A design school's teaching workshop needs a small wheeled robot cart that carries one potted plant about a studio towards the light. Students build it, program it and open it often, so everything inside must be reachable without tools. A visitor walking beside it should be able to draw it aside with light or shade. It should also sense when the soil is dry.

It runs indoors on level, smooth floors, among people's feet. One push must cut the drive. Drops from watering will land on it. It must recharge without being opened.

This is a low-cost product, built as a class set. The maker is a small prototyping workshop with the usual wood, plastics, sheet-metal, machining and electronics equipment. It also has catalogue suppliers and outside shops for anything larger.

| Need | Target or limit |
|---|---|
| Yearly volume | 5 |
| Load | 1 kg, potted plant included |
| Pot to be carried | 101 mm across the rim, 70 mm at the foot, 86 mm high |
| Mass without plant | 2 kg at most |
| Floor area, anything hand-held aside | 400 x 350 mm at most, in any state |
| Room to turn round | a 650 mm circle |
| Height of the pot's foot | 150 mm at most |
| Clearance under the body and drive | 15 mm at least |
| Speed | 0.2 m/s at least |
| Normal starts and stops | under 0.1 g, so that the pot stays put |
| Driving on one charge | 2 h |
| Parked and watching the plant | 60 h, a weekend |

# The design

## What the plant asks of the cart

I allow 1.5 kg for the cart, so the loaded weight is about 25 N. Reaching 0.24 m/s in 0.3 s takes 0.8 m/s², or 0.08 g. That needs 2.5 kg x 0.8 = 2 N, and rolling drag at an assumed 5 % adds 1.2 N. The drive is therefore easy. The harder demands are the turning circle, a stop button that can be hit hard, and a box that students keep opening.

## Turning in 650 mm

| Choice | Taken | Alternative, and why it loses |
|---|---|---|
| Steering | two driven wheels, castors in front | A front axle steered 45° with 190 mm between axles swings the far front corner through a 790 mm circle |
| Front support | two castors, 200 mm apart | One central castor leaves the stop button 46 mm outside the support triangle, so a slap can tip the cart |
| Drive wheel | 90 mm | 70 mm leaves 8 mm under the motor bracket and gives 0.19 m/s at 52 rpm |
| Box panels | 3 mm board | 6 mm adds 0.22 m² x 3 mm x 750 kg/m³ = 0.5 kg, which uses up the mass limit |

The box is 305 x 255 mm. Bought 50 mm twin-wheel castors have their seat 68 mm up, and that sets the underside. The deck's top is at 126 mm, which leaves 52 mm inside for the battery, controller and leads.

## Wheels straight on the gearmotors

Each wheel needs about 1.6 N x 45 mm = 0.07 N m. A 12 V gearmotor with a 37 mm spur gearhead gives 0.38 N m at 0.5 A, where the controller limits it. At 1.1 A it would give 0.9 N m, above its 0.5 N m rating. The tyre slips at about 10 N x 45 mm = 0.45 N m.

The wheel's middle is 19.5 mm beyond the gearhead's boss. I take the bearing rating as 50 N at 10 mm, which is 50 x 10 / 19.5, or just over 25 N, there. If four-fifths of the weight is on the drive wheels, each bears 10 N. Equal thrust, the most that the tyre can grip, makes that 14 N, so straight driving needs no separate axle or bearing. A sideways shove at the limit of grip adds 10 N at the tyre's 45 mm radius: 10 x 19.5 + 10 x 45 = 645 N mm, against a rating of 50 x 10 = 500 N mm. The wheel therefore needs an outer bearing or a stronger gearhead before release, and that is to be tested.

The shaft is 7 mm off the gearhead's middle and 23 mm below the floor. Turned upwards, the gearhead would reach 25.5 mm above the shaft and hit the floor. It hangs downwards, and the bracket's nose clears the ground by 18 mm.

An aluminium hub stops on the shaft's end and holds by a set screw on the flat. Two M3 screws drive the plastic disc. At 0.38 N m over their 15 mm circle each takes 25 N, or 25 / (3 x 5) = 1.7 MPa against the disc.

## A thin deck under a standing pot

Carried only at its edges, the 3 mm deck would sag about 1.1 mm under 10 N (plate formula, E = 3 GPa), and fibreboard creeps under a standing load. Two ribs 70 mm apart stand under the edge of the pot's foot. They are 0.3 mm lower than the walls, so the empty deck seats all round and about 3 N brings it down on the ribs. A loose silicone mat grips pot and deck.

The deck is also the lid, on two hinges that stop it at 100°. The price is that probe, pot and mat come off before it opens. A stop at 110° would let it lean 305 x sin 20° = 104 mm back and make the open cart about 440 mm long, 40 mm too much for the floor area. At 100°, 305 x sin 10° = 53 mm of overhang makes it about 337 + 53 = 390 mm long. One degree more at the stop adds 5 mm, so that length has to be measured. The lid leans back less than at 110°, so whether the leads can push it shut has to be tried.

## Stiffness only where bolts pull

The floor gets 6 mm plywood pads over the castors and one plywood board across both motor brackets. Another board behind the rear wall holds tee nuts for the hinges. These are screwed from outside, so the lid can be finished on the bench and hung last.

The side walls have arches 28 mm high, and the floor's rear corners are cut back. The box is open there.

## Materials and processes for five a year

Nothing here justifies a mould or press tool. Flat parts come from drawings on the laser; wood joints are glued bare.

| Pieces | Material | Process |
|---|---|---|
| Floor, walls, ribs | 3 mm MDF | laser-cut |
| Deck | 3 mm MDF | laser-cut, varnished |
| Castor pads, axle board, hinge board | 6 mm plywood | laser-cut |
| Cleats, corner blocks | pine | sawn; cleats drilled |
| Motor brackets | 2 mm aluminium 5052-H32 | laser-cut, bent, tumbled |
| Hubs | aluminium 6061-T6 | turned, drilled, tapped |
| Wheel discs | 5 mm ABS | laser-cut, holes drilled to size |
| Tyres | 5 mm natural rubber | laser-cut, stretched on, glued |
| Mat | 0.5 mm silicone | laser-cut |
| Controller board | FR4 | etched, soldered |

Motors, castors, hinges, battery pack, switches, sensors, connectors and fasteners are bought.

## Power, light and leads

A protected 11.1 V, 3 Ah pack is tied down in the front bay, towards the castors. A jack in the rear wall charges it. The latching stop button cuts only the motors' supply, so the controller keeps running and can refuse to restart by itself.

Two photocells look up from the deck and one looks ahead. A fourth hangs on a lead for the visitor to shade. Only about 0.18 m of that lead is drawn outside the wall, too short to hold while walking, so it must be lengthened. A two-prong probe reads the soil.

Motor leads rise through slots in the floor. The lid's leads run in clips to the hinge side and cross there with slack. All of them plug into one board, so the lid or a motor can be disconnected.

## Building it and getting back in

1. Glue cleats, pads, axle board and ribs to the floor, then add the rear wall, hinge board, front wall, side walls and corner blocks.
2. Bolt on castors and brackets, then motors, hubs and tyred discs.
3. Fit jack, controller and battery.
4. Equip the lid, hang it, and plug in its leads.

A motor slides inwards and then down once its plug, wheel, hub and three screws are off.

## Check against the brief

| Target | Result | Verdict |
|---|---|---|
| 5 a year | no moulds or press tools | met |
| 1 kg load | 14 N at a wheel against 25 N | met in straight driving, on the assumed bearing rating; missed in a sideways shove, 645 N mm against 500: support to be changed, then tested |
| Pot | 70 mm foot on a 165 x 140 mm mat | met |
| 2 kg | 1.5 kg estimated | to be weighed |
| 400 x 350 mm | within 337 x 302 mm shut, castors swung outwards; about 390 mm long with the lid open | met as drawn; the open length is to be measured, as 2° more at the stop uses up the margin |
| 650 mm circle | 534 mm at the corners, under 570 mm with a castor swung out | met |
| Pot's foot at 150 mm | 126.5 mm | met |
| 15 mm clearance | 18 mm | met |
| 0.2 m/s | 52 rpm x π x 90 mm = 0.24 m/s | holds at 11.1 V; to be tested near empty |
| Under 0.1 g | 0.08 g at 11.1 V; about 0.095 g on a full 12.6 V pack | to be tested, the margin is thin; a button stop is not ramped |
| 2 h driving | 2.4 Ah usable / 1.05 A = 2.3 h | to be tested |
| 60 h parked | 2.4 Ah / 0.02 A = 120 h | to be tested |
| Drive cut by one push | button opens the motor supply | met |
| Among people's feet | no bumper; steady push up to 2 x 8.4 = 17 N | to be tested; the controller's response to a blocked wheel is to be settled |
| Access without tools | hinged, unlatched lid | met for reaching in, once the plant is off; taking out the pack or board needs tools |
| Charging while closed | rear jack | met |
| Light, shade and dry soil | four photocells, one probe | missed for a walking visitor, whose lead is too short as drawn and must be lengthened; the rest to be tested, as leaves may shade the deck cells |
| Watering drops | varnished deck, no gasket | walls and floor to be varnished, then tested |
| Low cost | – | not costed |

These weak spots stay open. The walls and floor are bare MDF, so standing water will swell them; they need varnish like the deck's, cut edges included. The arches admit dust and fingers. At 1.1 A a turning tyre would draw a finger against an arch's edge with 0.9 N m / 45 mm = 20 N, so the controller limits each motor to 0.5 A. That leaves 0.38 N m / 45 mm = 8.4 N, five times what driving needs, and it lasts until the motor is switched off; pinching at the arches and in the 10 mm between wall and tyre is still to be tested, and guards there aren't in the model yet. Four supports on a stiff box can leave one drive wheel light on an uneven floor. There is no brake; the geared motors alone hold the cart.

design.py (build123d, millimetres) builds the pieces and their assembly, and ends with product, the parts list, where each made piece names the folder of its shop programs. Its other words: bodies: what moves as one, the first standing still; joins: how the copies of a body hold; joints: a tree, each at 0 in the pose drawn; holds_by: the pair that keeps a setting, or hand, or load; loose: taken away before the rest moves; stops: copies that meet at the end of a range; rolls: how it runs on the floor; cables: drawn only; order: each copy with the way it comes from, and how far; show: about six seconds of the product at work; along: threaded on before the wire is fixed; in_place: wound, tied or threaded where it sits; carries: the load of its use; yearly: how many are made in a year; spec: the ratings, loads, sizes and flows of such a product; drives: what moves each axis; tools: tool points with their payload. Part 1 of 2:

FILE: design.py
"""Plant-carrying cart. The castor end (-x) is the front."""
import math

from build123d import *


# Box
BOX_L, BOX_W, BOARD_T = 305, 255, 3
SKIRT_Z, DECK_Z = 68, 126  # lower edge of the walls, top of the deck
WALL_TOP = DECK_Z - BOARD_T
WALL_H = WALL_TOP - SKIRT_Z
INSIDE_X, INSIDE_Y = BOX_L / 2 - BOARD_T, BOX_W / 2 - BOARD_T
LAP_H = WALL_H / 2  # at the rear corners each side wall laps over the rear wall's upper half
ARCH_X, ARCH_Z, ARCH_R = 100, 43, 53
EYE_Y, EYE_Z, EYE_HOLE = 64, 87, 5.2  # the two holes in the front wall
PIN_PITCH, PIN_Z = 78, 79  # panel pins in the side walls
M3_CLEAR, M4_CLEAR = 3.4, 4.5

FLOOR_Z, FLOOR_END, FLOOR_R = SKIRT_Z, 118, 4  # behind its end a tongue goes on, and is tenoned into the rear wall
FLOOR_TOP = FLOOR_Z + BOARD_T
RIB_X, RIB_RELIEF = 35, 0.3  # the deck seats on the walls, and 3 N on it bring it down on the two ribs
RIB_H = WALL_TOP - FLOOR_TOP - RIB_RELIEF
TENON_W, TENON_PITCH, TENON_PLAY, TONGUE_TENON_PITCH = 30, 80, 0.3, 60
WINDOW_W, WINDOW_H, WINDOW_SILL, WINDOW_R = 120, 24, 10, 5
NOTCH_Y, NOTCH_W, NOTCH_H = 89, 28, 29  # the lid's leads drop into these
CLEAT_W, CLEAT_H, CLEAT_L, CLEAT_X = 18, 15, 110, -10
CLEAT_SCREW_PITCH, CLEAT_PILOT, CLEAT_PILOT_DEPTH, CLEAT_PLAY = 50, 2, 12, 0.8
BLOCK, BLOCK_LAND = 10, 1  # the front corner blocks stand on the castor pads
PLY_T = 6  # castor pads, axle board and hinge board
PLY_TOP = FLOOR_TOP + PLY_T
BLOCK_L = WALL_TOP - PLY_TOP - 1  # the lid lies on the walls, clear of the blocks
AXLE_BOARD_W, AXLE_BOARD_L = 50, 224
HINGE_BOARD_Z, HINGE_BOARD_H, HINGE_BOARD_FOOT, HINGE_BOARD_GAP = FLOOR_TOP + CLEAT_H, 35, 10, 72  # it stands on the rear cleat
LEAD_SLOT_Y, LEAD_SLOT_L, LEAD_SLOT_W = 57, 18, 8  # passes a motor's plug

# Castors
CASTOR_X, CASTOR_Y, CASTOR_TRAIL = -129, 100, 21
CASTOR_D, CASTOR_W, CASTOR_WHEEL_W, CASTOR_POST = 50, 42, 14, 13
CASTOR_PLATE, CASTOR_PLATE_T, CASTOR_HOLES = 38, 2, 25.4  # 1 inch square hole pattern
CASTOR_RACE, CASTOR_RACE_H, CASTOR_PIN, CASTOR_PIN_L, CASTOR_AXLE = 26, 5, 7, 30, 6
CASTOR_DROP = FLOOR_Z - CASTOR_D / 2  # seat to axle
PAD_L, PAD_W = 2 * (INSIDE_X + CASTOR_X), 2 * (INSIDE_Y - CASTOR_Y)

# Wheels
AXLE_X, TRACK, TYRE_D, DISC_D, WHEEL_T = 82, 280, 90, 83, 5
AXLE_Z = TYRE_D / 2
TYRE_STRETCH = 1  # on the diameter
WHEEL_SCREW_CIRCLE, WHEEL_TURN = 15, 52
DISC_BORE, DISC_HOLE, WHEEL_WASHER_D, WHEEL_WASHER_T = 6, 3.2, 7, 0.5  # the screws are tightened to 0.2 N m: 11 MPa under each washer
HUB_D, HUB_T, HUB_CHAMFER, HUB_VENT, PILOT_D = 22, 12, 0.4, 3, DISC_BORE - 0.1
HUB_BORE_L, HUB_REAMED_L, HUB_DRILL = 10, 9.6, 5.9  # the shaft's end stops on the bore's flat floor
HUB_THREAD_L, HUB_TAP_DRILL_L, SET_SCREW_D, SET_SCREW_L = 6, 8, 4, 8

# Gearmotor with a 37 mm spur gearhead, whose middle hangs under the shaft
GEARHEAD_D, GEARHEAD_L, CAN_D, CAN_L, ENCODER_L, MOTOR_OFFSET = 37, 24, 34.5, 30.8, 13, 7
BOSS_D, BOSS_H, SHAFT_D, SHAFT_END, SHAFT_FLAT, FLAT_L = 12, 6, 6, 21, 5.5, 12
MOTOR_CIRCLE, MOTOR_THREAD_L = 31, 3
MOTOR_THREADS = [(MOTOR_CIRCLE / 2 * math.cos(math.radians(a)), MOTOR_CIRCLE / 2 * math.sin(math.radians(a)) + MOTOR_OFFSET) for a in range(90, 450, 60)]
MOTOR_HOLES = MOTOR_THREADS[::2]  # three of the six are used
MOTOR_TORQUE, MOTOR_PEAK, MOTOR_RPM = 0.38, 0.38, 52
HUB_GAP = SHAFT_END - HUB_BORE_L  # from the motor's face
MOTOR_Y = (TRACK - WHEEL_T) / 2 - HUB_T - HUB_GAP

# Motor bracket
BRACKET_T, BRACKET_BEND, BRACKET_W, BRACKET_FOOT, BRACKET_NOSE, BRACKET_CORNER = 2, 2, 48, 38, 20, 3
BRACKET_DROP = FLOOR_Z - AXLE_Z
BRACKET_HEEL, BRACKET_CHEEK = BRACKET_T + BRACKET_BEND - BRACKET_DROP, 6  # where the bend starts; the straight sides below it
BRACKET_BOSS_HOLE = BOSS_D + 0.3
BRACKET_BOLT_PITCH, BRACKET_BOLT_ROWS = 38, (12, 30)  # rows: behind the motor's face

# Lid and what it carries
HINGE_Y, HINGE_L, HINGE_LEAF, HINGE_T, KNUCKLE_D, HINGE_PIN = 65, 38, 19, 1, 4, 2
HINGE_HOLE_OUT, HINGE_HOLE_PITCH = 15, 26
HINGE_X, HINGE_Z = BOX_L / 2 + KNUCKLE_D / 2, DECK_Z + KNUCKLE_D / 2
WALL_LEAF, WALL_HOLE_OUT = 25, 20
LID_OPEN, HINGE_HEEL = 100, 6.5  # a heel on each lid leaf meets the wall leaf, and the open lid leans on these
TEE_FLANGE, TEE_T, TEE_H, TEE_HOLE, TEE_BITE = 11, 0.8, 6, 4.5, 0.06  # tee nuts M3
BUTTON_AT, BUTTON_D, BUTTON_RIM, BUTTON_CAP, BUTTON_H = (-56, 96), 23, 2.5, 19, 6.5
BUTTON_BARREL, BUTTON_DEPTH, BUTTON_TRAVEL, TAB_L = 16, 21, 2.5, 6
SWITCH_AT, SWITCH_RIM, SWITCH_CUT, SWITCH_DEPTH, SWITCH_TILT = (-8, 99), (21, 15, 2), (19.4, 13), 12.5, 10
DECK_EYES = [(-83, 88), (58, -86)]
EYE_D, EYE_L, EYE_LEAD = 5, 4.2, 5
PROBE_HOLE_AT = (126, 36)
GROMMET_D, GROMMET_LIP, GROMMET_BORE = 7, 0.8, 2.2
CLIP_L, CLIP_W, CLIP_WAY, CLIP_GAP, CLIP_T = 10, 18, 13, 4, 1
LID_CLIPS = [(20, 88), (112, 88), (112, -78)]
FLOOR_CLIPS = [(-85, -76), (-85, 76)]
WAND_AT = (-187, 215)

# Battery: a pack of three 18650 cells, tied to the floor
PACK_X, PACK_L, PACK_W, PACK_H = -92, 68, 56, 19
TIE_W, TIE_T, TIE_PITCH, TIE_SLOT, TIE_HEAD = 4.8, 1.3, 40, (3, 6), (5.6, 7.9, 8)

# Charge jack in the rear wall, for a 5.5 x 2.5 barrel plug
JACK_Z, JACK_NECK, JACK_FLATS, JACK_L, JACK_FLANGE, JACK_FLANGE_H, JACK_PLAY = 108, 12, 11, 14, 13.8, 2, 0.2
JACK_MOUTH, JACK_DEPTH, JACK_PIN, JACK_TAG, JACK_TAG_PITCH, JACK_NUT = 6.3, 10, 2.45, (2.2, 0.4, 4.5), 4, (14, 4.3)

# Controller board
PCB_L, PCB_W, PCB_T, PCB_R, PCB_HOLE = 70, 100, 1.6, 3, 3.2
PCB_X, PCB_HOLES_X, PCB_HOLES_Y, STANDOFF_H = AXLE_X, 60, 90, 12
PCB_Z = FLOOR_TOP + STANDOFF_H
XH = (2.5, 4.9, 5.75, 7, 9.8)  # JST XH: pitch, length beyond the pins, width, height, height with the plug
PH = (2, 3.9, 4.5, 6, 8)  # JST PH
SOCKET_WALL, SOCKET_FLOOR, PLUG_GRIP = 0.6, 1.5, 0.04
PORTS = {  # series, ways, x and y on the board, turn
    "battery": (XH, 2, -28, 26, 90), "charger": (XH, 2, 19.5, 41, 0), "main switch": (XH, 3, 28, 31, 90), "stop button": (XH, 4, 28, 16, 90),
    "left motor": (PH, 6, 0, -41, 180), "right motor": (PH, 6, 0, 41, 0),
    "right deck eye": (PH, 2, 28, 2, 90), "left deck eye": (PH, 2, 28, -12, 90), "soil probe": (PH, 2, 28, -28, 90),
    "front eye": (PH, 2, -28, -28, 90), "wand": (PH, 2, -28, -18, 90)}

# The load
MAT_X, MAT_L, MAT_W, MAT_T = -10, 165, 140, 0.5  # silicone, which grips both pot and deck
POT_AT = (-1, 24, DECK_Z + MAT_T)
POT_H, POT_RIM_R, POT_FOOT_R, POT_BELLY, POT_WALL, POT_RIBS, POT_RIB_H = 86, 50.5, 35, 2, 4, 10, 0.7
SOIL_Z, ROOT_D, ROOT_H, STEM_D, LEAF_T = 74, 48, 20, 3, 0.8
PROBE_AT, PROBE_D, PROBE_HEAD_Z, PROBE_HEAD_H, PROBE_L = (-12, 33), 22, 98, 13, 50
LEAF_OUTLINE = [(0, 0.14), (0.06, 0.6), (0.18, 0.92), (0.35, 1), (0.55, 0.86), (0.75, 0.56), (0.9, 0.25), (1, 0.03)]  # along the blade, share of its width
LEAVES = [  # where the stalk leaves the pot, the blade's base and tip, its width, roll and arch
    ((2, 0), (18, 1, 189), (83, -40, 230), 36, 30, 12), ((19, -20), (68, -54, 152), (92, -59, 204), 38, 30, 2),
    ((-6, -25), (17, -60, 130), (41, -110, 93), 38, 30, 8), ((1, -14), (14, -24, 164), (53, -71, 157), 36, 50, 3),
    ((-12, -19), (-19, -38, 141), (6, -85, 139), 32, 20, 8), ((-22, -20), (-37, -26, 147), (-34, -49, 169), 24, 80, 2),
    ((-7, 1), (-10, 12, 170), (-70, 54, 185), 40, -35, 13), ((-34, 13), (-57, 23, 123), (-113, 54, 114), 50, -65, 2),
    ((-5, 13), (-7, 30, 141), (-55, 85, 159), 46, -60, 4), ((-24, -10), (-40, -14, 124), (-83, 7, 137), 28, -50, 3),
    ((-37, -1), (-77, 7, 128), (-134, 36, 156), 34, -15, 5), ((14, 5), (33, 16, 171), (88, 0, 187), 32, 25, 5),
    ((30, 0), (100, -26, 162), (98, 6, 194), 28, -20, 2), ((14, -8), (34, -10, 153), (61, -20, 125), 28, 80, 2),
    ((9, 22), (16, 52, 157), (-22, 109, 181), 36, -15, 4)]

SIDES = (-1, 1)  # left, right
UP, DOWN = (Align.CENTER, Align.CENTER, Align.MIN), (Align.CENTER, Align.CENTER, Align.MAX)
WASHER_T = 0.8


def grid(x, y, pitch_x, pitch_y):
    return [(x + i * pitch_x / 2, y + j * pitch_y / 2) for j in SIDES for i in SIDES]


CASTOR_BOLTS = [p for s in SIDES for p in grid(CASTOR_X, s * CASTOR_Y, CASTOR_HOLES, CASTOR_HOLES)]
BRACKET_BOLTS = [(AXLE_X + i * BRACKET_BOLT_PITCH / 2, s * (MOTOR_Y - row)) for s in SIDES for row in BRACKET_BOLT_ROWS for i in SIDES]
CLEATS = [*[(CLEAT_X, s * (INSIDE_Y - CLEAT_W / 2), 0) for s in SIDES], *[(s * (INSIDE_X - CLEAT_W / 2), 0, 90) for s in SIDES]]
CLEAT_SCREWS = [(x, y + i * CLEAT_SCREW_PITCH / 2) if turn else (x + i * CLEAT_SCREW_PITCH / 2, y) for x, y, turn in CLEATS for i in SIDES]
STANDOFFS = grid(PCB_X, 0, PCB_HOLES_X, PCB_HOLES_Y)
HINGE_BOLT_YS = [s * HINGE_Y + i * HINGE_HOLE_PITCH / 2 for s in SIDES for i in SIDES]
HINGE_BOLT_X, HINGE_BOLT_Z = HINGE_X - HINGE_HOLE_OUT, HINGE_Z - WALL_HOLE_OUT


# ---- The box. Panels lie flat, from z = 0 up; the walls' y is the height over their lower edge.

def make_deck():
    with BuildPart() as deck:
        with BuildSketch():
            Rectangle(BOX_L, BOX_W)
            with Locations(BUTTON_AT):
                Circle(BUTTON_BARREL / 2 + 0.1, mode=Mode.SUBTRACT)
            with Locations(SWITCH_AT):
                Rectangle(*SWITCH_CUT, mode=Mode.SUBTRACT)
            with Locations(*DECK_EYES, PROBE_HOLE_AT):
                Circle(EYE_HOLE / 2, mode=Mode.SUBTRACT)
            with Locations(*[(HINGE_BOLT_X, y) for y in HINGE_BOLT_YS]):
                Circle(M3_CLEAR / 2, mode=Mode.SUBTRACT)
        extrude(amount=BOARD_T)
    return deck.part


def make_side_wall():
    with BuildPart() as wall:
        with BuildSketch():
            with Locations((-BOARD_T / 2, WALL_H / 2)):
                Rectangle(BOX_L - BOARD_T, WALL_H)
            with Locations((INSIDE_X, LAP_H)):
                Rectangle(BOARD_T, WALL_H - LAP_H, align=(Align.MIN, Align.MIN))
            with Locations((ARCH_X, ARCH_Z - SKIRT_Z)):
                Circle(ARCH_R, mode=Mode.SUBTRACT)
        extrude(amount=BOARD_T)
    return wall.part


def make_front_wall():
    with BuildPart() as wall:
        with BuildSketch():
            Rectangle(2 * INSIDE_Y, WALL_H, align=(Align.CENTER, Align.MIN))
            with Locations(*[(s * EYE_Y, EYE_Z - SKIRT_Z) for s in SIDES]):
                Circle(EYE_HOLE / 2, mode=Mode.SUBTRACT)
        extrude(amount=BOARD_T)
    return wall.part


def make_rear_wall():
    with BuildPart() as wall:
        with BuildSketch():
            Rectangle(BOX_W, WALL_H, align=(Align.CENTER, Align.MIN))
            with Locations(*[(s * BOX_W / 2, LAP_H) for s in SIDES]):
                Rectangle(2 * BOARD_T, WALL_H, align=(Align.CENTER, Align.MIN), mode=Mode.SUBTRACT)
            with GridLocations(TONGUE_TENON_PITCH, 0, 2, 1):
                Rectangle(TENON_W + TENON_PLAY, 2 * BOARD_T, mode=Mode.SUBTRACT)
            with Locations(*[(y, HINGE_BOLT_Z - SKIRT_Z) for y in HINGE_BOLT_YS]):
                Circle(M3_CLEAR / 2, mode=Mode.SUBTRACT)
            with Locations((0, JACK_Z - SKIRT_Z)):
                add(jack_section(JACK_PLAY), mode=Mode.SUBTRACT)
        extrude(amount=BOARD_T)
    return wall.part


def make_floor():
    with BuildPart() as floor:
        with BuildSketch() as plan:
            with Locations((-INSIDE_X, 0)):
                Rectangle(INSIDE_X + FLOOR_END, 2 * INSIDE_Y, align=(Align.MIN, Align.CENTER))
            Rectangle(INSIDE_X, CLEAT_L, align=(Align.MIN, Align.CENTER))
            fillet(plan.vertices().filter_by_position(Axis.X, FLOOR_END - 1, FLOOR_END + 1), FLOOR_R)
            with Locations(*[(INSIDE_X, s * TONGUE_TENON_PITCH / 2) for s in SIDES]):
                Rectangle(2 * BOARD_T, TENON_W)
            with Locations(*grid(PACK_X, 0, PACK_W + TIE_SLOT[0], TIE_PITCH)):
                Rectangle(*TIE_SLOT, mode=Mode.SUBTRACT)
            with GridLocations(2 * RIB_X, TENON_PITCH, 2, 3):
                Rectangle(BOARD_T + TENON_PLAY, TENON_W + TENON_PLAY, mode=Mode.SUBTRACT)
            with Locations(*[(AXLE_X, s * LEAD_SLOT_Y) for s in SIDES]):
                SlotOverall(LEAD_SLOT_L, LEAD_SLOT_W, mode=Mode.SUBTRACT)
            with Locations(*CASTOR_BOLTS):
                Circle(M4_CLEAR / 2, mode=Mode.SUBTRACT)
            with Locations(*BRACKET_BOLTS, *CLEAT_SCREWS, *STANDOFFS):
                Circle(M3_CLEAR / 2, mode=Mode.SUBTRACT)
        extrude(amount=BOARD_T)
    return floor.part


def make_rib():
    with BuildPart() as rib:
        with BuildSketch() as face:
            Rectangle(2 * INSIDE_Y, RIB_H, align=(Align.CENTER, Align.MIN))
            with GridLocations(TENON_PITCH, 0, 3, 1):
                Rectangle(TENON_W, 2 * BOARD_T)
            with GridLocations(2 * INSIDE_Y, 0, 2, 1):  # over the cleats
                Rectangle(2 * (CLEAT_W + CLEAT_PLAY), 2 * (CLEAT_H + CLEAT_PLAY), mode=Mode.SUBTRACT)
            with Locations(*[(s * NOTCH_Y, RIB_H) for s in SIDES]):
                RectangleRounded(NOTCH_W, 2 * NOTCH_H, WINDOW_R, mode=Mode.SUBTRACT)
            with Locations((0, WINDOW_SILL + WINDOW_H / 2)):
                RectangleRounded(WINDOW_W, WINDOW_H, WINDOW_R, mode=Mode.SUBTRACT)
        extrude(amount=BOARD_T)
    return rib.part


def make_cleat():
    with BuildPart() as cleat:
        Box(CLEAT_L, CLEAT_W, CLEAT_H, align=UP)
        with GridLocations(CLEAT_SCREW_PITCH, 0, 2, 1):
            Cylinder(CLEAT_PILOT / 2, CLEAT_PILOT_DEPTH, align=UP, mode=Mode.SUBTRACT)
    return cleat.part


BLOCK_SECTION = [(0, 0), (BLOCK, 0), (BLOCK, BLOCK_LAND), (BLOCK_LAND, BLOCK), (0, BLOCK)]


def make_corner_block():
    with BuildPart() as block:
        with BuildSketch():
            Polygon(*BLOCK_SECTION, align=None)
        extrude(amount=BLOCK_L)
    return block.part


def make_castor_pad():
    with BuildPart() as pad:
        with BuildSketch():
            Rectangle(PAD_L, PAD_W)
            with GridLocations(CASTOR_HOLES, CASTOR_HOLES, 2, 2):
                Circle(M4_CLEAR / 2, mode=Mode.SUBTRACT)
        extrude(amount=PLY_T)
    return pad.part


def make_axle_board():
    with BuildPart() as board:
        with BuildSketch():
            RectangleRounded(AXLE_BOARD_W, AXLE_BOARD_L, FLOOR_R)
            with GridLocations(0, 2 * LEAD_SLOT_Y, 1, 2):
                SlotOverall(LEAD_SLOT_L, LEAD_SLOT_W, mode=Mode.SUBTRACT)
            with Locations(*[(x - AXLE_X, y) for x, y in BRACKET_BOLTS]):
                Circle(M4_CLEAR / 2, mode=Mode.SUBTRACT)
        extrude(amount=PLY_T)
    return board.part


def make_hinge_board():
    """It backs the rear wall, joins it to both side walls, and holds the hinges' tee nuts."""
    with BuildPart() as board:
        with BuildSketch():
            Rectangle(CLEAT_L, HINGE_BOARD_FOOT, align=(Align.CENTER, Align.MIN))
            with Locations((0, HINGE_BOARD_FOOT)):
                Rectangle(2 * INSIDE_Y, HINGE_BOARD_H - HINGE_BOARD_FOOT, align=(Align.CENTER, Align.MIN))
                RectangleRounded(HINGE_BOARD_GAP, 2 * HINGE_BOARD_H, WINDOW_R, align=(Align.CENTER, Align.MIN), mode=Mode.SUBTRACT)  # round the charge jack
            with Locations(*[(y, HINGE_BOLT_Z - HINGE_BOARD_Z) for y in HINGE_BOLT_YS]):
                Circle(TEE_HOLE / 2, mode=Mode.SUBTRACT)
        extrude(amount=PLY_T)
    return board.part


def make_mat():
    with BuildPart() as mat:
        with BuildSketch():
            Rectangle(MAT_L, MAT_W)
        extrude(amount=MAT_T)
    return mat.part


# ---- The drive. z runs out along the shaft from the motor's face; y points down, from the shaft to the motor's middle.

def make_gearmotor():
    with BuildPart() as motor:
        with Locations((0, MOTOR_OFFSET, 0)):
            Cylinder(GEARHEAD_D / 2, GEARHEAD_L, align=DOWN)
            Cylinder(CAN_D / 2, GEARHEAD_L + CAN_L, align=DOWN)
        Cylinder(BOSS_D / 2, BOSS_H, align=UP)  # output bearing
        Cylinder(SHAFT_D / 2 + 0.01, 2 * BOSS_H, mode=Mode.SUBTRACT)
        with Locations(*MOTOR_THREADS):
            Cylinder(1.5, MOTOR_THREAD_L + 0.5, align=DOWN, mode=Mode.SUBTRACT)
    return motor.part


def make_encoder():
    with BuildPart() as cover:
        with Locations((0, MOTOR_OFFSET, -GEARHEAD_L - CAN_L)):
            Cylinder(CAN_D / 2, ENCODER_L, align=DOWN)
        fillet(cover.edges().sort_by(Axis.Z)[0], 1.5)
    return cover.part


def make_motor_shaft():
    with BuildPart() as shaft:
        with Locations((0, 0, SHAFT_END)):
            Cylinder(SHAFT_D / 2 - 0.01, SHAFT_END + BOSS_H - 0.1, align=DOWN)
        chamfer(shaft.edges().sort_by(Axis.Z)[-1], 0.5)
        with Locations((0, SHAFT_FLAT - SHAFT_D / 2, SHAFT_END)):
            Box(SHAFT_D, SHAFT_D, FLAT_L, align=(Align.CENTER, Align.MIN, Align.MAX), mode=Mode.SUBTRACT)
    return shaft.part


def bracket_plate():
    """The upright leg, from the start of the bend to the round nose."""
    with BuildSketch() as plate:
        with BuildLine():
            Polyline((BRACKET_NOSE, MOTOR_OFFSET), (BRACKET_W / 2, BRACKET_HEEL + BRACKET_CHEEK), (BRACKET_W / 2, BRACKET_HEEL),
                     (-BRACKET_W / 2, BRACKET_HEEL), (-BRACKET_W / 2, BRACKET_HEEL + BRACKET_CHEEK), (-BRACKET_NOSE, MOTOR_OFFSET))
            ThreePointArc((-BRACKET_NOSE, MOTOR_OFFSET), (0, BRACKET_NOSE + MOTOR_OFFSET), (BRACKET_NOSE, MOTOR_OFFSET))
        make_face()
        Circle(BRACKET_BOSS_HOLE / 2, mode=Mode.SUBTRACT)
        with Locations(*MOTOR_HOLES):
            Circle(M3_CLEAR / 2, mode=Mode.SUBTRACT)
    return plate.sketch


def make_motor_bracket():
    with BuildPart() as bracket:
        extrude(bracket_plate(), amount=BRACKET_T, dir=(0, 0, 1))
        with BuildSketch(Plane.YZ):  # the bend
            with Locations((BRACKET_HEEL, -BRACKET_BEND)):
                Circle(BRACKET_BEND + BRACKET_T)
                Circle(BRACKET_BEND, mode=Mode.SUBTRACT)
                Rectangle(BRACKET_W, BRACKET_W, align=(Align.MAX, Align.MIN), mode=Mode.INTERSECT)
        extrude(amount=BRACKET_W / 2, both=True)
        with BuildSketch(Plane.XZ.offset(BRACKET_DROP)) as foot:
            with Locations((0, -BRACKET_BEND)):
                Rectangle(BRACKET_W, BRACKET_FOOT - BRACKET_BEND, align=(Align.CENTER, Align.MAX))
            fillet(foot.vertices().group_by(Axis.Y)[0], BRACKET_CORNER)
            with Locations(*[(i * BRACKET_BOLT_PITCH / 2, -row) for row in BRACKET_BOLT_ROWS for i in SIDES]):
                Circle(M3_CLEAR / 2, mode=Mode.SUBTRACT)
        extrude(amount=-BRACKET_T)
    return bracket.part


def make_hub():
    with BuildPart() as hub:
        Cylinder(HUB_D / 2, HUB_T, align=UP)
        Cylinder(PILOT_D / 2, HUB_T + WHEEL_T, align=UP)
        Cylinder(SHAFT_D / 2, HUB_REAMED_L, align=UP, mode=Mode.SUBTRACT)  # H7
        Cylinder(HUB_DRILL / 2, HUB_BORE_L, align=UP, mode=Mode.SUBTRACT)
        Cylinder(HUB_VENT / 2, HUB_T + WHEEL_T, align=UP, mode=Mode.SUBTRACT)
        rims = hub.edges().filter_by(GeomType.CIRCLE).group_by(Axis.Z)
        chamfer([*rims[0], *[rim.sort_by(SortBy.RADIUS)[-1] for rim in rims[-2:]]], HUB_CHAMFER)
        with Locations((0, 0, HUB_T)):
            with PolarLocations(WHEEL_SCREW_CIRCLE / 2, 2):  # M3
                Cylinder(1.5, HUB_THREAD_L, align=DOWN, mode=Mode.SUBTRACT)
                Cylinder(1.25, HUB_TAP_DRILL_L, align=DOWN, mode=Mode.SUBTRACT)
        with Locations(Location((0, 0, HUB_BORE_L / 2), (-90, 0, 0))):  # M4, over the shaft's flat
            Cylinder(SET_SCREW_D / 2, HUB_D, align=UP, mode=Mode.SUBTRACT)
    return hub.part


def make_wheel_disc():
    with BuildPart() as disc:
        with BuildSketch():
            Circle(DISC_D / 2)
            Circle(DISC_BORE / 2, mode=Mode.SUBTRACT)
            with PolarLocations(WHEEL_SCREW_CIRCLE / 2, 2):
                Circle(DISC_HOLE / 2, mode=Mode.SUBTRACT)
        extrude(amount=WHEEL_T)
    return disc.part


def make_tyre():
    with BuildPart() as tyre:
        with BuildSketch():
            Circle(TYRE_D / 2)
            Circle((DISC_D - TYRE_STRETCH) / 2, mode=Mode.SUBTRACT)
        extrude(amount=WHEEL_T)
    return tyre.part


# ---- The castor: it seats at z = 0, swivels about z and trails toward +x.

def make_castor_plate():
    with BuildPart() as plate:
        with BuildSketch():
            RectangleRounded(CASTOR_PLATE, CASTOR_PLATE, 4)
            with GridLocations(CASTOR_HOLES, CASTOR_HOLES, 2, 2):
                Circle(M4_CLEAR / 2, mode=Mode.SUBTRACT)
        extrude(amount=-CASTOR_PLATE_T)
        Cylinder(CASTOR_RACE / 2, CASTOR_PLATE_T + CASTOR_RACE_H, align=DOWN)
        Cylinder(CASTOR_PIN / 2, CASTOR_PIN_L, align=DOWN)
    return plate.part


def make_castor_body():
    top, web = -CASTOR_PLATE_T - CASTOR_RACE_H - 0.1, CASTOR_W - 2 * CASTOR_WHEEL_W - 3
    with BuildPart() as body:
        with Locations((0, 0, top)):
            Cylinder(CASTOR_POST / 2, CASTOR_DROP + top, align=DOWN)
        fillet(body.edges().sort_by(Axis.Z)[0], CASTOR_POST / 2 - 1)
        with Locations((0, 0, top)):
            Cone(CASTOR_POST / 2 - 0.5, CASTOR_RACE / 2 - 2, 7, align=DOWN)
        with BuildSketch(Plane.XZ):  # the web between the wheels
            with Locations((CASTOR_TRAIL, -CASTOR_DROP)):
                Circle(CASTOR_D / 2 - 2)
            Polygon((0, top - 4), (0, -CASTOR_DROP + 8), (CASTOR_TRAIL + 12, -CASTOR_DROP + 19), align=None)
        extrude(amount=web / 2, both=True)
        with Locations(Location((CASTOR_TRAIL, 0, -CASTOR_DROP), (90, 0, 0))):
            Cylinder(CASTOR_AXLE, CASTOR_W - 2 * CASTOR_WHEEL_W - 0.4)
            Cylinder(CASTOR_AXLE / 2, CASTOR_W - 8)
        Cylinder(CASTOR_PIN / 2 + 0.05, CASTOR_PIN_L + 0.2, align=DOWN, mode=Mode.SUBTRACT)
    return body.part


def make_castor_wheel():
    """About z, its open side on z = 0."""
    r, w, dome = CASTOR_D / 2, CASTOR_WHEEL_W, 1.5
    with BuildPart() as wheel:
        with BuildSketch(Plane.XZ) as section:
            with BuildLine():
                Polyline((0, w), (0, w - 3.8), (CASTOR_AXLE / 2 + 0.05, w - 3.8), (CASTOR_AXLE / 2 + 0.05, 0), (CASTOR_AXLE, 0), (CASTOR_AXLE, w - 4),
                         (r - 3, w - 4), (r - 3, 0), (r, 0), (r, 3), (r - 0.7, 3.5), (r, 4), (r, w - dome))
                RadiusArc((r, w - dome), (0, w), -(r * r + dome * dome) / (2 * dome))
            make_face()
            fillet(section.vertices().group_by(Axis.X)[-1].sort_by(Axis.Y)[-1], 2)
        revolve(axis=Axis.Z)
    return wheel.part


# ---- Fittings

def hinge_leaf(knuckles, width, hole_out):
    """The pin runs along y through the origin; the leaf points to -x, its back at the knuckle's underside."""
    pitch = HINGE_L / 3
    with BuildPart() as leaf:
        with Locations((-KNUCKLE_D / 2 - 0.2, 0, -KNUCKLE_D / 2)):
            Box(width - KNUCKLE_D / 2 - 0.2, HINGE_L, HINGE_T, align=(Align.MAX, Align.CENTER, Align.MIN))
        fillet(leaf.edges().filter_by(Axis.Z).group_by(Axis.X)[0], 1.5)
        for k in knuckles:
            with Locations((-0.2, k * pitch, -KNUCKLE_D / 2)):
                Box(KNUCKLE_D, pitch - 0.15, HINGE_T, align=(Align.MAX, Align.CENTER, Align.MIN))
            with Locations(Location((0, k * pitch, 0), (90, 0, 0))):
                Cylinder(KNUCKLE_D / 2, pitch - 0.15)
        with Locations(*[(-hole_out, i * HINGE_HOLE_PITCH / 2) for i in SIDES]):
            Cylinder(M3_CLEAR / 2, 2 * KNUCKLE_D, mode=Mode.SUBTRACT)
    return leaf.part


def make_hinge_wall_leaf():
    with BuildPart() as leaf:
        add(hinge_leaf((-1, 1), WALL_LEAF, WALL_HOLE_OUT))
        Cylinder(HINGE_PIN / 2, HINGE_L, rotation=(90, 0, 0))
    return leaf.part


def make_hinge_lid_leaf():
    with BuildPart() as leaf:
        add(hinge_leaf((0,), HINGE_LEAF, HINGE_HOLE_OUT))
        with Locations(Rot(0, -LID_OPEN, 0)):  # the heel lies flat on the wall leaf when the lid is open
            Box(KNUCKLE_D - 2 * HINGE_T, HINGE_L / 3 - 0.15, HINGE_HEEL, align=DOWN)
        Cylinder(HINGE_PIN / 2 + 0.03, HINGE_L, rotation=(90, 0, 0), mode=Mode.SUBTRACT)
    return leaf.part


def make_tee_nut():
    """Its flange seats on z = 0, and its barrel is driven into the wood along -z."""
    with BuildPart() as nut:
        Cylinder(TEE_FLANGE / 2, TEE_T, align=UP)
        Cylinder((TEE_HOLE + TEE_BITE) / 2, TEE_H - TEE_T, align=DOWN)  # without its knurl
        chamfer(nut.edges().sort_by(Axis.Z)[0], 0.3)
        Cylinder(1.5, 2 * TEE_H, mode=Mode.SUBTRACT)
    return nut.part


def make_button_body():
    with BuildPart() as body:
        Cylinder(BUTTON_D / 2, BUTTON_RIM, align=UP)
        fillet(body.edges().sort_by(Axis.Z)[-1], 1.2)
        Cylinder(BUTTON_BARREL / 2, 12, align=DOWN)  # M16 x 1
        Cylinder(BUTTON_BARREL / 2 - 1, BUTTON_DEPTH, align=DOWN)
        with Locations((0, 0, -BUTTON_DEPTH)):
            with GridLocations(7, 6, 2, 2):  # contact and lamp
                Box(0.5, 2.8, TAB_L, align=DOWN)
        with Locations((0, 0, BUTTON_RIM)):
            Cylinder(BUTTON_CAP / 2 + 0.1, 2, align=DOWN, mode=Mode.SUBTRACT)
            Cylinder(4.05, 12, align=DOWN, mode=Mode.SUBTRACT)
    return body.part


def make_button_cap():
    with BuildPart() as cap:
        with Locations((0, 0, BUTTON_H)):
            Cylinder(BUTTON_CAP / 2, BUTTON_H - BUTTON_RIM + 2 - BUTTON_TRAVEL, align=DOWN)
        fillet(cap.edges().sort_by(Axis.Z)[-1], 3)
        with Locations((0, 0, BUTTON_H)):
            Cylinder(4, 12, align=DOWN)
    return cap.part


def make_switch_housing():
    with BuildPart() as housing:
        Box(*SWITCH_RIM, align=UP)
        fillet(housing.edges().filter_by(Axis.Z), 1)
        Box(SWITCH_CUT[0] - 0.3, SWITCH_CUT[1] - 0.3, SWITCH_DEPTH, align=DOWN)
        with BuildSketch(Plane.XZ):  # snap wedges
            end = SWITCH_CUT[0] / 2 - 0.2
            Polygon((end, -BOARD_T), (end, -9), (end + 0.7, -BOARD_T - 0.3), align=None)
            mirror(about=Plane.YZ)
        extrude(amount=3, both=True)
        with Locations((0, 0, -4.5)):
            Box(SWITCH_CUT[0] - 2.3, SWITCH_CUT[1] - 1.7, SWITCH_DEPTH, align=UP, mode=Mode.SUBTRACT)
        with Locations(Location((0, 0, SWITCH_RIM[2] / 2), (90, 0, 0))):
            Cylinder(0.65, SWITCH_CUT[1] - 0.8, mode=Mode.SUBTRACT)
        with Locations((0, 0, -SWITCH_DEPTH), (7, 0, -SWITCH_DEPTH)):
            Box(0.8, 4.8, TAB_L, align=DOWN)
    return housing.part


def make_switch_rocker():
    r = SWITCH_CUT[0] / 2 - 1.4
    rise = 1.3 + r * math.tan(math.radians(SWITCH_TILT))
    with BuildPart() as rocker:
        with BuildSketch(Plane.XZ):
            Circle(r)
            Polygon((0, 1.3), (-r, rise), (-r, -2), (r, -2), (r, rise), align=None, mode=Mode.INTERSECT)
        extrude(amount=SWITCH_CUT[1] / 2 - 1, both=True)
        Cylinder(0.6, SWITCH_CUT[1] - 0.9, rotation=(90, 0, 0))
    return rocker.part


def make_photocell():
    """It looks along z; its flange bears on the panel's inside at z = 0."""
    with BuildPart() as cell:
        Cylinder(EYE_D / 2, EYE_L, align=UP)
        fillet(cell.edges().sort_by(Axis.Z)[-1], 1.5)
        Cylinder(EYE_D / 2 + 0.6, 1, align=DOWN)
        with GridLocations(2, 0, 2, 1):
            Cylinder(0.25, EYE_LEAD, align=DOWN)
    return cell.part


def make_grommet():
    with BuildPart() as grommet:
        with Locations((0, 0, -GROMMET_LIP), (0, 0, BOARD_T)):
            Cylinder(GROMMET_D / 2, GROMMET_LIP, align=UP)
        fillet(grommet.edges().filter_by(GeomType.CIRCLE), 0.3)
        Cylinder(EYE_HOLE / 2, BOARD_T, align=UP)
        Cylinder(GROMMET_BORE / 2, 4 * BOARD_T, mode=Mode.SUBTRACT)
    return grommet.part


def make_cable_clip():
    with BuildPart() as clip:
        Box(CLIP_L, CLIP_W, CLIP_T, align=UP)
        Box(CLIP_L / 2, CLIP_WAY + 2 * CLIP_T, CLIP_GAP + 2 * CLIP_T, align=UP)
        with Locations((0, 0, CLIP_T)):
            Box(CLIP_L, CLIP_WAY, CLIP_GAP, align=UP, mode=Mode.SUBTRACT)
    return clip.part


def make_cable_tie():
    with BuildPart() as tie:
        Cylinder(2, 2.5, align=UP)
        with Locations((3.2, 0)):
            Box(3.6, 4.5, 2.5, align=UP)
        Cylinder(1, 2.5, align=UP, mode=Mode.SUBTRACT)
    return tie.part


# ---- Supply and controller

def make_battery_pack():
    """The cells lie along y, in a shrunk sleeve with their protection board."""
    with BuildPart() as pack:
        with BuildSketch(Plane.XZ):
            SlotOverall(PACK_W, PACK_H, align=(Align.CENTER, Align.MIN))
        extrude(amount=PACK_L / 2, both=True)
        fillet(pack.faces().filter_by(Axis.Y).edges(), 1)
    return pack.part


def make_battery_tie():
    """Drawn tight over the pack and under the floor, whose top is z = 0."""
    with BuildSketch() as bundle:
        with Locations((0, -BOARD_T)):
            Rectangle(PACK_W, BOARD_T + PACK_H, align=(Align.CENTER, Align.MIN))
        fillet(bundle.vertices().group_by(Axis.Y)[-1], PACK_H / 2)
    with BuildPart() as tie:
        with BuildSketch(Plane.XZ):
            add(offset(bundle.sketch, TIE_T, mode=Mode.PRIVATE))
            add(bundle.sketch, mode=Mode.SUBTRACT)
        extrude(amount=TIE_W / 2, both=True)
        with Locations((0, 0, PACK_H)):
            Box(*TIE_HEAD, align=UP)
    return tie.part


def jack_section(play=0):
    """The jack's neck, whose two flats keep it from turning."""
    with BuildSketch() as section:
        Circle((JACK_NECK + play) / 2)
        Rectangle(2 * JACK_NECK, JACK_FLATS + play, mode=Mode.INTERSECT)
    return section.sketch


def make_jack_body():
    """Its flange seats on z = 0; the plug comes from +z."""
    with BuildPart() as body:
        extrude(jack_section(), amount=-JACK_L)  # M12 x 1
        Cylinder(JACK_FLANGE / 2, JACK_FLANGE_H, align=UP)
        chamfer(body.edges().group_by(Axis.Z)[-1], 0.5)
        with Locations((0, 0, JACK_FLANGE_H)):
            Cylinder(JACK_MOUTH / 2, JACK_DEPTH, align=DOWN, mode=Mode.SUBTRACT)
        with Locations((0, 0, JACK_FLANGE_H - JACK_DEPTH)):
            Cylinder(JACK_PIN / 2, JACK_DEPTH - 1, align=UP)
        with Locations((0, 0, -JACK_L)):
            with GridLocations(0, JACK_TAG_PITCH, 1, 3):  # sleeve, pin, and a switch that is left open
                Box(*JACK_TAG, align=DOWN)
    return body.part


def make_controller_board():
    with BuildPart() as board:
        with BuildSketch():
            RectangleRounded(PCB_L, PCB_W, PCB_R)
            with GridLocations(PCB_HOLES_X, PCB_HOLES_Y, 2, 2):
                Circle(PCB_HOLE / 2, mode=Mode.SUBTRACT)
        extrude(amount=PCB_T)
    return board.part


def plug_section(series, ways, grip=0):
    pitch, ends, width = series[:3]
    with BuildSketch() as section:
        Rectangle((ways - 1) * pitch + ends - 2 * SOCKET_WALL + grip, width - 2 * SOCKET_WALL + grip)
        with Locations((0, width / 2)):  # key
            Rectangle((ways - 1) * pitch, 2 * SOCKET_WALL, align=(Align.CENTER, Align.MAX))
    return section.sketch


def make_socket(series, ways):
    pitch, ends, width, height = series[:4]
    with BuildPart() as socket:
        Box((ways - 1) * pitch + ends, width, height, align=UP)
        extrude(Pos(0, 0, SOCKET_FLOOR) * plug_section(series, ways), amount=height, mode=Mode.SUBTRACT)
    return socket.part


def make_plug(series, ways):
    pitch, ends, width, height, mated = series
    with BuildPart() as plug:
        extrude(Pos(0, 0, SOCKET_FLOOR) * plug_section(series, ways, PLUG_GRIP), amount=mated - SOCKET_FLOOR)
        with Locations((0, 0, mated)):  # finger grip
            Box((ways - 1) * pitch + ends, width - 2 * SOCKET_WALL, 1, align=DOWN)
    return plug.part


# ---- The load

def pot_radius(z):
    t = z / POT_H
    return POT_FOOT_R + (POT_RIM_R - POT_FOOT_R) * t + 4 * POT_BELLY * t * (1 - t)


def pot_room(top):
    with BuildPart() as room:
        with BuildSketch(Plane.XZ):
            Polygon((0, POT_WALL), (POT_FOOT_R - POT_WALL, POT_WALL), (POT_FOOT_R - POT_WALL + (POT_RIM_R - POT_FOOT_R) * (top - POT_WALL) / (POT_H - POT_WALL),
                            top), (0, top), align=None)
        revolve(axis=Axis.Z)
    return room.part


def make_pot():
    pitch = POT_H / POT_RIBS
    with BuildPart() as pot:
        with BuildSketch(Plane.XZ):
            with BuildLine():
                Polyline((POT_RIM_R - POT_RIB_H, POT_H), (0, POT_H), (0, 0), (POT_FOOT_R - POT_RIB_H, 0))
                for k in range(POT_RIBS):
                    ThreePointArc(*[(pot_radius(pitch * (k + t)) - POT_RIB_H * (t != 0.5), pitch * (k + t)) for t in (0, 0.5, 1)])
            make_face()
        revolve(axis=Axis.Z)
        add(pot_room(POT_H), mode=Mode.SUBTRACT)
        fillet(pot.edges().group_by(Axis.Z)[-1], 1.2)
    return pot.part


def make_soil_probe():
    with BuildPart() as probe:
        with Locations((0, 0, PROBE_HEAD_Z)):
            Cylinder(PROBE_D / 2, PROBE_HEAD_H, align=UP)
        fillet(probe.edges().sort_by(Axis.Z)[-1], 8)
        with Locations((0, 0, PROBE_HEAD_Z)):
            with GridLocations(8, 0, 2, 1):
                Cylinder(1.5, PROBE_L, align=DOWN)
    return probe.part


def make_soil():
    with BuildPart() as soil:
        add(pot_room(SOIL_Z))
        with Locations((0, 0, SOIL_Z)):
            Cylinder(ROOT_D / 2, ROOT_H, align=DOWN, mode=Mode.SUBTRACT)
        with Locations(PROBE_AT):
            add(make_soil_probe(), mode=Mode.SUBTRACT)
    return soil.part


def make_plant():
    with BuildPart() as plant:
        with Locations((0, 0, SOIL_Z)):
            Cylinder(ROOT_D / 2, ROOT_H, align=DOWN)
        for (x, y), base, tip, width, roll, arch in LEAVES:
            blade = Vector(tip) - Vector(base)
            along = blade.normalized()
            across = Vector(0, 0, 1).cross(along).normalized().rotate(Axis((0, 0, 0), along), roll)
            normal = along.cross(across)
            for t, share in LEAF_OUTLINE:
                half, fold = share * width / 2, share * width / 10
                with BuildSketch(Plane(Vector(base) + blade * t + normal * 4 * arch * t * (1 - t), across, along)):
                    Polygon((0, -LEAF_T / 2), (half, fold - LEAF_T / 2), (half, fold + LEAF_T / 2), (0, LEAF_T / 2), (-half, fold + LEAF_T / 2),
                            (-half, fold - LEAF_T / 2), align=None)
            loft()
            into = (blade + normal * 4 * arch).normalized()
            stalk = Edge.make_spline([Vector(0.45 * x, 0.45 * y, SOIL_Z - 4), Vector(x, y, POT_H + 6), Vector(base) + into * 3], [Vector(x / 3, y / 3, 24), into])
            with BuildSketch(Plane(stalk @ 0, z_dir=stalk % 0)):
                Circle(STEM_D / 2)
            sweep(path=stalk)
    return plant.part


# ---- Standard parts: a screw bears on z = 0 and points to -z; nuts and washers stand on z = 0.

def hex_recess(across, top, depth):
    with BuildPart() as recess:
        with BuildSketch(Plane.XY.offset(top)):
            RegularPolygon(across / 2, 6, major_radius=False)
        extrude(amount=-depth)
    return recess.part


def make_button_screw(d, length):
    """ISO 7380"""
    head, high, key = 1.9 * d, 0.55 * d, {3: 2, 4: 2.5}[d]
    with BuildPart() as screw:
        with BuildSketch(Plane.XZ):
            with BuildLine():
                Polyline((0.4 * d, high), (0, high), (0, -length), (0.38 * d, -length), (d / 2, 0.12 * d - length), (d / 2, 0), (head / 2, 0), (head / 2, 0.08 * d))
                RadiusArc((head / 2, 0.08 * d), (0.4 * d, high), -d)
            make_face()
        revolve(axis=Axis.Z)
        add(hex_recess(key, high, 0.35 * d), mode=Mode.SUBTRACT)
    return screw.part


def make_set_screw():
    """ISO 4026"""
    with BuildPart() as screw:
        Cylinder(SET_SCREW_D / 2, SET_SCREW_L, align=DOWN)
        chamfer(screw.edges().sort_by(Axis.Z)[0], 0.12 * SET_SCREW_D)
        add(hex_recess(SET_SCREW_D / 2, 0, 2.5), mode=Mode.SUBTRACT)
    return screw.part


def make_tapping_screw():
    """2.9 x 13, pan head"""
    with BuildPart() as screw:
        Cylinder(2.75, 2.4, align=UP)
        fillet(screw.edges().sort_by(Axis.Z)[-1], 1)
        Cylinder(1.45, 10.7, align=DOWN)
        with Locations((0, 0, -10.7)):
            Cone(0.3, 1.45, 2.3, align=DOWN)
        with Locations((0, 0, 2.4)):
            Box(3, 0.7, 1.4, align=DOWN, mode=Mode.SUBTRACT)
            Box(0.7, 3, 1.4, align=DOWN, mode=Mode.SUBTRACT)
    return screw.part


def make_hexagon(d, across, high, collar=0):
    """A nut or standoff; collar: the nylon insert of ISO 10511."""
    with BuildPart() as nut:
        with BuildSketch():
            RegularPolygon(across / 2, 6, major_radius=False)
        extrude(amount=high)
        if collar:
            Cylinder(0.47 * across, high + collar, align=UP)
            fillet(nut.edges().sort_by(Axis.Z)[-1], 0.5)
        Cylinder(d / 2, high + collar, align=UP, mode=Mode.SUBTRACT)
    return nut.part


def make_washer(bore, outside=9, thick=WASHER_T):
    """9 across: ISO 7093 for M3, ISO 7089 for M4."""
    with BuildPart() as washer:
        Cylinder(outside / 2, thick, align=UP)
        Cylinder(bore / 2, thick, align=UP, mode=Mode.SUBTRACT)
    return washer.part


def make_panel_pin():
    with BuildPart() as pin:
        Cylinder(1.4, 0.4, align=UP)
        Cylinder(0.6, 12.6, align=DOWN)
        with Locations((0, 0, -12.6)):
            Cone(0.05, 0.6, 2, align=DOWN)
    return pin.part


# ---- Places

def facing(at, z, x=(1, 0, 0)):
    return Plane(at, x, z).location


def above(points, z):
    return [Pos(x, y, z) for x, y in points]


def below(points, z):
    return [facing((x, y, z), (0, 0, -1)) for x, y in points]


def across_box(x, z):
    return facing((x, 0, z), (1, 0, 0), (0, 1, 0))


def on_rear_wall(x, way):
    return [facing((x, y, HINGE_BOLT_Z), (way, 0, 0), (0, 0, 1)) for y in HINGE_BOLT_YS]


def ports(series, ways):
    return [Location((PCB_X + x, y, PCB_Z + PCB_T), (0, 0, turn)) for kind, count, x, y, turn in PORTS.values() if (kind, count) == (series, ways)]

DRIVES = [facing((AXLE_X, s * MOTOR_Y, AXLE_Z), (0, s, 0), (s, 0, 0)) for s in SIDES]
SHAFTS = [drive * Rot(0, 0, WHEEL_TURN + 180) for drive in DRIVES]
HUBS = [shaft * Pos(0, 0, HUB_GAP) for shaft in SHAFTS]
DISCS = [hub * Pos(0, 0, HUB_T) for hub in HUBS]
CASTORS = [Pos(CASTOR_X, s * CASTOR_Y, FLOOR_Z) for s in SIDES]
DECK_BOLTS = [(HINGE_BOLT_X, y) for y in HINGE_BOLT_YS]
WHEEL_WASHERS = [disc * Pos(i * WHEEL_SCREW_CIRCLE / 2, 0, WHEEL_T) for disc in DISCS for i in SIDES]
SET_SCREW_TOP = SHAFT_FLAT - SHAFT_D / 2 + SET_SCREW_L
JACK = across_box(BOX_L / 2, JACK_Z)

if __name__ == "__main__":
    side_wall, rib, cleat, block, pad = make_side_wall(), make_rib(), make_cleat(), make_corner_block(), make_castor_pad()
    motor, encoder, shaft, bracket, hub, disc, tyre = make_gearmotor(), make_encoder(), make_motor_shaft(), make_motor_bracket(), make_hub(), make_wheel_disc(), make_tyre()
    castor_plate, castor_body, castor_wheel = make_castor_plate(), make_castor_body(), make_castor_wheel()
    wall_leaf, lid_leaf, photocell, grommet, clip, tie = make_hinge_wall_leaf(), make_hinge_lid_leaf(), make_photocell(), make_grommet(), make_cable_clip(), make_cable_tie()
    battery_tie, tee_nut, wheel_washer = make_battery_tie(), make_tee_nut(), make_washer(3.2, WHEEL_WASHER_D, WHEEL_WASHER_T)
    m3x5, m3x10, m3x18, m4x18 = make_button_screw(3, 5), make_button_screw(3, 10), make_button_screw(3, 18), make_button_screw(4, 18)
    m3_nut, m4_nut, m3_washer, m4_washer = make_hexagon(3, 5.5, 2.4, 1.6), make_hexagon(4, 7, 3.2, 1.8), make_washer(3.2), make_washer(4.3)
    standoff, set_screw, tapping_screw, pin = make_hexagon(3, 5.5, STANDOFF_H), make_set_screw(), make_tapping_screw(), make_panel_pin()
    assembly = Compound(children=[
        Pos(0, 0, FLOOR_Z) * make_floor(),  # Floor-1
        *[facing((0, y, SKIRT_Z), (0, -1, 0)) * side_wall for y in (-INSIDE_Y, BOX_W / 2)],  # Side wall
        across_box(-BOX_L / 2, SKIRT_Z) * make_front_wall(),  # Front wall-1
        across_box(INSIDE_X, SKIRT_Z) * make_rear_wall(),  # Rear wall-1
        *[across_box(s * RIB_X - BOARD_T / 2, FLOOR_TOP) * rib for s in SIDES],  # Rib
        *[Location((x, y, FLOOR_TOP), (0, 0, turn)) * cleat for x, y, turn in CLEATS],  # Cleat
        *[place * tapping_screw for place in below(CLEAT_SCREWS, FLOOR_Z)],  # Cleat screw
        *[facing((CLEAT_X + i * PIN_PITCH / 2, s * BOX_W / 2, PIN_Z), (0, s, 0)) * pin for s in SIDES for i in SIDES],  # Panel pin
        *[Location((-INSIDE_X, s * INSIDE_Y, PLY_TOP), (0, 0, turn)) * block for s, turn in zip(SIDES, (0, 270))],  # Corner block
        across_box(INSIDE_X - PLY_T, HINGE_BOARD_Z) * make_hinge_board(),  # Hinge board-1
        *[place * tee_nut for place in on_rear_wall(INSIDE_X - PLY_T, -1)],  # Tee nut
        *[Pos(CASTOR_X, s * CASTOR_Y, FLOOR_TOP) * pad for s in SIDES],  # Castor pad
        Pos(AXLE_X, 0, FLOOR_TOP) * make_axle_board(),  # Axle board-1
        *[place * castor_plate for place in CASTORS],  # Castor plate
        *[place * castor_body for place in CASTORS],  # Castor body
        *[place * facing((CASTOR_TRAIL, s * (CASTOR_W / 2 - CASTOR_WHEEL_W), -CASTOR_DROP), (0, s, 0)) * castor_wheel for place in CASTORS for s in SIDES],  # Castor wheel
        *[place * m4x18 for place in above(CASTOR_BOLTS, PLY_TOP + WASHER_T)],  # Castor bolt
        *[place * m4_washer for place in above(CASTOR_BOLTS, PLY_TOP)],  # Castor washer
        *[place * m4_nut for place in below(CASTOR_BOLTS, FLOOR_Z - CASTOR_PLATE_T)],  # Castor nut
        *[place * bracket for place in DRIVES],  # Motor bracket
        *[place * motor for place in DRIVES],  # Gearmotor
        *[place * encoder for place in DRIVES],  # Encoder
        *[place * shaft for place in SHAFTS],  # Motor shaft
        *[place * Pos(x, y, BRACKET_T) * m3x5 for place in DRIVES for x, y in MOTOR_HOLES],  # Motor screw with thread lock
        *[place * m3x18 for place in below(BRACKET_BOLTS, FLOOR_Z - BRACKET_T)],  # Bracket bolt
        *[place * m3_washer for place in above(BRACKET_BOLTS, PLY_TOP)],  # Bracket washer
        *[place * m3_nut for place in above(BRACKET_BOLTS, PLY_TOP + WASHER_T)],  # Bracket nut
        *[place * hub for place in HUBS],  # Hub
        *[place * facing((0, SET_SCREW_TOP, HUB_BORE_L / 2), (0, 1, 0)) * set_screw for place in HUBS],  # Set screw with thread lock
        *[place * disc for place in DISCS],  # Wheel disc
        *[place * tyre for place in DISCS],  # Tyre
        *[place * wheel_washer for place in WHEEL_WASHERS],  # Wheel washer
        *[place * Pos(0, 0, WHEEL_WASHER_T) * m3x10 for place in WHEEL_WASHERS],  # Wheel screw with nylon patch
        Pos(PACK_X, 0, FLOOR_TOP) * make_battery_pack(),  # Battery pack-1
        *[Pos(PACK_X, s * TIE_PITCH / 2, FLOOR_TOP) * battery_tie for s in SIDES],  # Battery tie
        JACK * make_jack_body(),  # Charge jack body-1
        JACK * Pos(0, 0, -BOARD_T - JACK_NUT[1]) * make_hexagon(JACK_NECK, *JACK_NUT),  # Charge jack nut-1
        *[place * standoff for place in above(STANDOFFS, FLOOR_TOP)],  # Standoff
        *[place * m3_washer for place in below(STANDOFFS, FLOOR_Z)],  # Standoff washer
        *[place * m3x10 for place in below(STANDOFFS, FLOOR_Z - WASHER_T)],  # Standoff screw with thread lock
        Pos(PCB_X, 0, PCB_Z) * make_controller_board(),  # Controller board-1
        *[place * m3x5 for place in above(STANDOFFS, PCB_Z + PCB_T)],  # Board screw with nylon patch
        *[place * make_socket(XH, 2) for place in ports(XH, 2)],  # Battery socket
        *[place * make_socket(XH, 3) for place in ports(XH, 3)],  # Switch socket
        *[place * make_socket(XH, 4) for place in ports(XH, 4)],  # Button socket
        *[place * make_socket(PH, 6) for place in ports(PH, 6)],  # Motor socket
        *[place * make_socket(PH, 2) for place in ports(PH, 2)],  # Sensor socket
        *[place * make_plug(XH, 2) for place in ports(XH, 2)],  # Battery plug
        *[place * make_plug(XH, 3) for place in ports(XH, 3)],  # Switch plug
        *[place * make_plug(XH, 4) for place in ports(XH, 4)],  # Button plug
        *[place * make_plug(PH, 6) for place in ports(PH, 6)],  # Motor plug
        *[place * make_plug(PH, 2) for place in ports(PH, 2)],  # Sensor plug
        facing((-INSIDE_X, -EYE_Y, EYE_Z), (-1, 0, 0), (0, 1, 0)) * photocell,  # Front photocell-1
        facing((*WAND_AT, EYE_D / 2 + 0.6), (0, 1, 0)) * photocell,  # Wand photocell-1
        facing((-INSIDE_X, EYE_Y, EYE_Z), (-1, 0, 0), (0, 1, 0)) * grommet,  # Grommet-1
        facing((GROMMET_LIP - INSIDE_X, EYE_Y, EYE_Z), (1, 0, 0), (0, 0, 1)) * tie,  # Cable tie-1
        *[place * clip for place in above(FLOOR_CLIPS, FLOOR_TOP)],  # Cable clip
        Pos(0, 0, WALL_TOP) * make_deck(),  # Deck-1
        *[facing((HINGE_X, s * HINGE_Y, HINGE_Z), (1, 0, 0), (0, 0, 1)) * wall_leaf for s in SIDES],  # Hinge wall leaf
        *[Pos(HINGE_X, s * HINGE_Y, HINGE_Z) * lid_leaf for s in SIDES],  # Hinge lid leaf
        *[place * m3x10 for place in above(DECK_BOLTS, DECK_Z + HINGE_T)],  # Hinge bolt
        *[place * m3_washer for place in below(DECK_BOLTS, WALL_TOP)],  # Hinge washer
        *[place * m3_nut for place in below(DECK_BOLTS, WALL_TOP - WASHER_T)],  # Hinge nut
        *[place * m3x10 for place in on_rear_wall(BOX_L / 2 + HINGE_T, 1)],  # Hinge screw with nylon patch
        Pos(*BUTTON_AT, DECK_Z) * make_button_body(),  # Stop button body-1
        Pos(*BUTTON_AT, DECK_Z) * make_button_cap(),  # Stop button cap-1
        Pos(*BUTTON_AT, WALL_TOP - 3) * make_hexagon(BUTTON_BARREL, 19, 3),  # Stop button nut-1
        Pos(*SWITCH_AT, DECK_Z) * make_switch_housing(),  # Main switch housing-1
        Location((*SWITCH_AT, DECK_Z + SWITCH_RIM[2] / 2), (0, -SWITCH_TILT, 0)) * make_switch_rocker(),  # Main switch rocker-1
        *[place * photocell for place in above(DECK_EYES, WALL_TOP)],  # Deck photocell
        Pos(*PROBE_HOLE_AT, WALL_TOP) * grommet,  # Grommet-2
        facing((*PROBE_HOLE_AT, WALL_TOP - GROMMET_LIP), (0, 0, -1)) * tie,  # Cable tie-2
        *[place * clip for place in below(LID_CLIPS, WALL_TOP)],  # Cable clip
        Pos(MAT_X, 0, DECK_Z) * make_mat(),  # Mat-1
        Pos(POT_AT) * make_pot(),  # Pot-1
        Pos(POT_AT) * make_soil(),  # Soil-1
        Pos(POT_AT) * make_plant(),  # Plant-1
        Pos(POT_AT) * Pos(PROBE_AT) * make_soil_probe(),  # Soil probe-1
    ])


# ---- The product

def copies(name, *numbers):
    """copies("Cleat", 4) gives Cleat-1 to Cleat-4; copies("Cleat", 2, 4) gives Cleat-2 to Cleat-4."""
    first, last = numbers if len(numbers) == 2 else (1, *numbers)
    return [f"{name}-{n}" for n in range(first, last + 1)]


def made(folder, material, finish, **more):
    return {"folder": folder, "material": material, "finish": finish, **more}


def bought(name, material, finish, grams, **more):
    return {"bought": name, "material": material, "finish": finish, "grams": grams, **more}


def thread(male, d, pitch, start, end):
    return {"male": male, "d": d, "pitch": pitch, "from": list(start), "to": list(end)}


def put(names, way=None, travel=0):
    return {"put": names, **({"from": list(way), "travel": travel} if way else {})}


def hinge(name, on, at, axis, **more):
    return {"name": name, "type": "hinge", "on": on, "moves": name, "at": list(at), "axis": list(axis), **more}


def lead(d, colour, *runs):
    """A cable along straight runs (body, corner, corner, ...), bent at four diameters."""
    corners = [(run[0], Vector(p)) for run in runs for p in run[1:]]
    ways = [(b - a).normalized() for (_, a), (_, b) in zip(corners, corners[1:])]
    points = [(*corners[0], ways[0])]
    for (body, p), before, after in zip(corners[1:], ways, ways[1:]):
        back = 4 * d * math.tan(math.radians(before.get_angle(after)) / 2)
        points += [(body, p - before * back, before), (body, p + after * back, after)] if back > 0.3 else [(body, p, after)]
    points.append((*corners[-1], ways[-1]))
    return {"d": d, "finish": f"{colour} pvc", "through": [[body, [round(v, 2) for v in p], [round(v, 3) for v in way]] for body, p, way in points]}


def plug_in(port, z, aside=0):
    """The last two corners of a lead: over its plug at height z, aside along its row of ways, and down into it."""
    series, ways, x, y, turn = PORTS[port]
    x, y, _ = Vector(PCB_X + x, y) + Vector(aside, 0).rotate(Axis.Z, turn)
    return (x, y, z), (x, y, PCB_Z + PCB_T + series[4])


def slack_loop(port, x, y, forward_to):
    """A lid lead's S over the board, which pays out when the lid opens."""
    return "frame", (x, y, LOOP_Z), (forward_to, y, LOOP_Z), (forward_to, PORTS[port][3], LOOP_Z), *plug_in(port, LOOP_Z)


def motor_core(side, hand, number, colour):
    """One of a motor's six wires: up from the encoder's cover, through the floor and into its way of the plug."""
    series, ways, x, y, turn = PORTS[f"{hand} motor"]
    aside = (number - (ways - 1) / 2) * series[0]
    start = (AXLE_X + side * aside, side * LEAD_SLOT_Y, AXLE_Z - MOTOR_OFFSET + math.sqrt((CAN_D / 2) ** 2 - aside ** 2))
    return lead(1.3, colour, ("frame", start, (*start[:2], 102), *plug_in(f"{hand} motor", 102, aside)))


X, Y, Z = (1, 0, 0), (0, 1, 0), (0, 0, 1)
FRONT, UNDER = (-1, 0, 0), (0, 0, -1)
HANDS = list(zip((1, 2), SIDES, ("left", "right")))
WALL_BROWN, DECK_BROWN = "#94744e wood", "#75604a wood"
GEARMOTOR = "gear motor 37 mm, spur, 12 V, 60 rpm, 0.5 N m, 2 A at stall, suppression capacitor, Hall encoder"
CASTOR = "twin-wheel castor 50 without hood, plate 38 x 38, 34 kg"
HINGE = f"case hinge 38 x 44 x 1, steel, with a stop at {LID_OPEN} degrees"
BUTTON = "push button 16 mm, latching, normally closed, green, 3 A, LED 8 mA"
SWITCH = "rocker switch 21 x 15 for a 3 mm panel, 1-pole, 6 A"
PACK = "lithium-ion battery pack 3 x 18650, 11.1 V, 3 Ah, 5 A, with protection and balancing board and thermistor"
CHARGE_JACK = "DC barrel socket 5.5 x 2.5 with its nut, for a 3 mm panel, 24 V 5 A"
PHOTOCELL = "photocell 5 mm, epoxy case, 10k"
M3_WASHER = bought("large washer ISO7093 M3, 9 x 0.8", "zinc steel", "zinc steel", 0.35)
CONNECTORS = [("Battery", "XH", 2, 2), ("Switch", "XH", 3, 1), ("Button", "XH", 4, 1), ("Motor", "PH", 6, 2), ("Sensor", "PH", 2, 5)]
SOCKETS = [c for name, series, ways, count in CONNECTORS for c in copies(f"{name} socket", count)]
PLUGS = [c for name, series, ways, count in CONNECTORS for c in copies(f"{name} plug", count)]
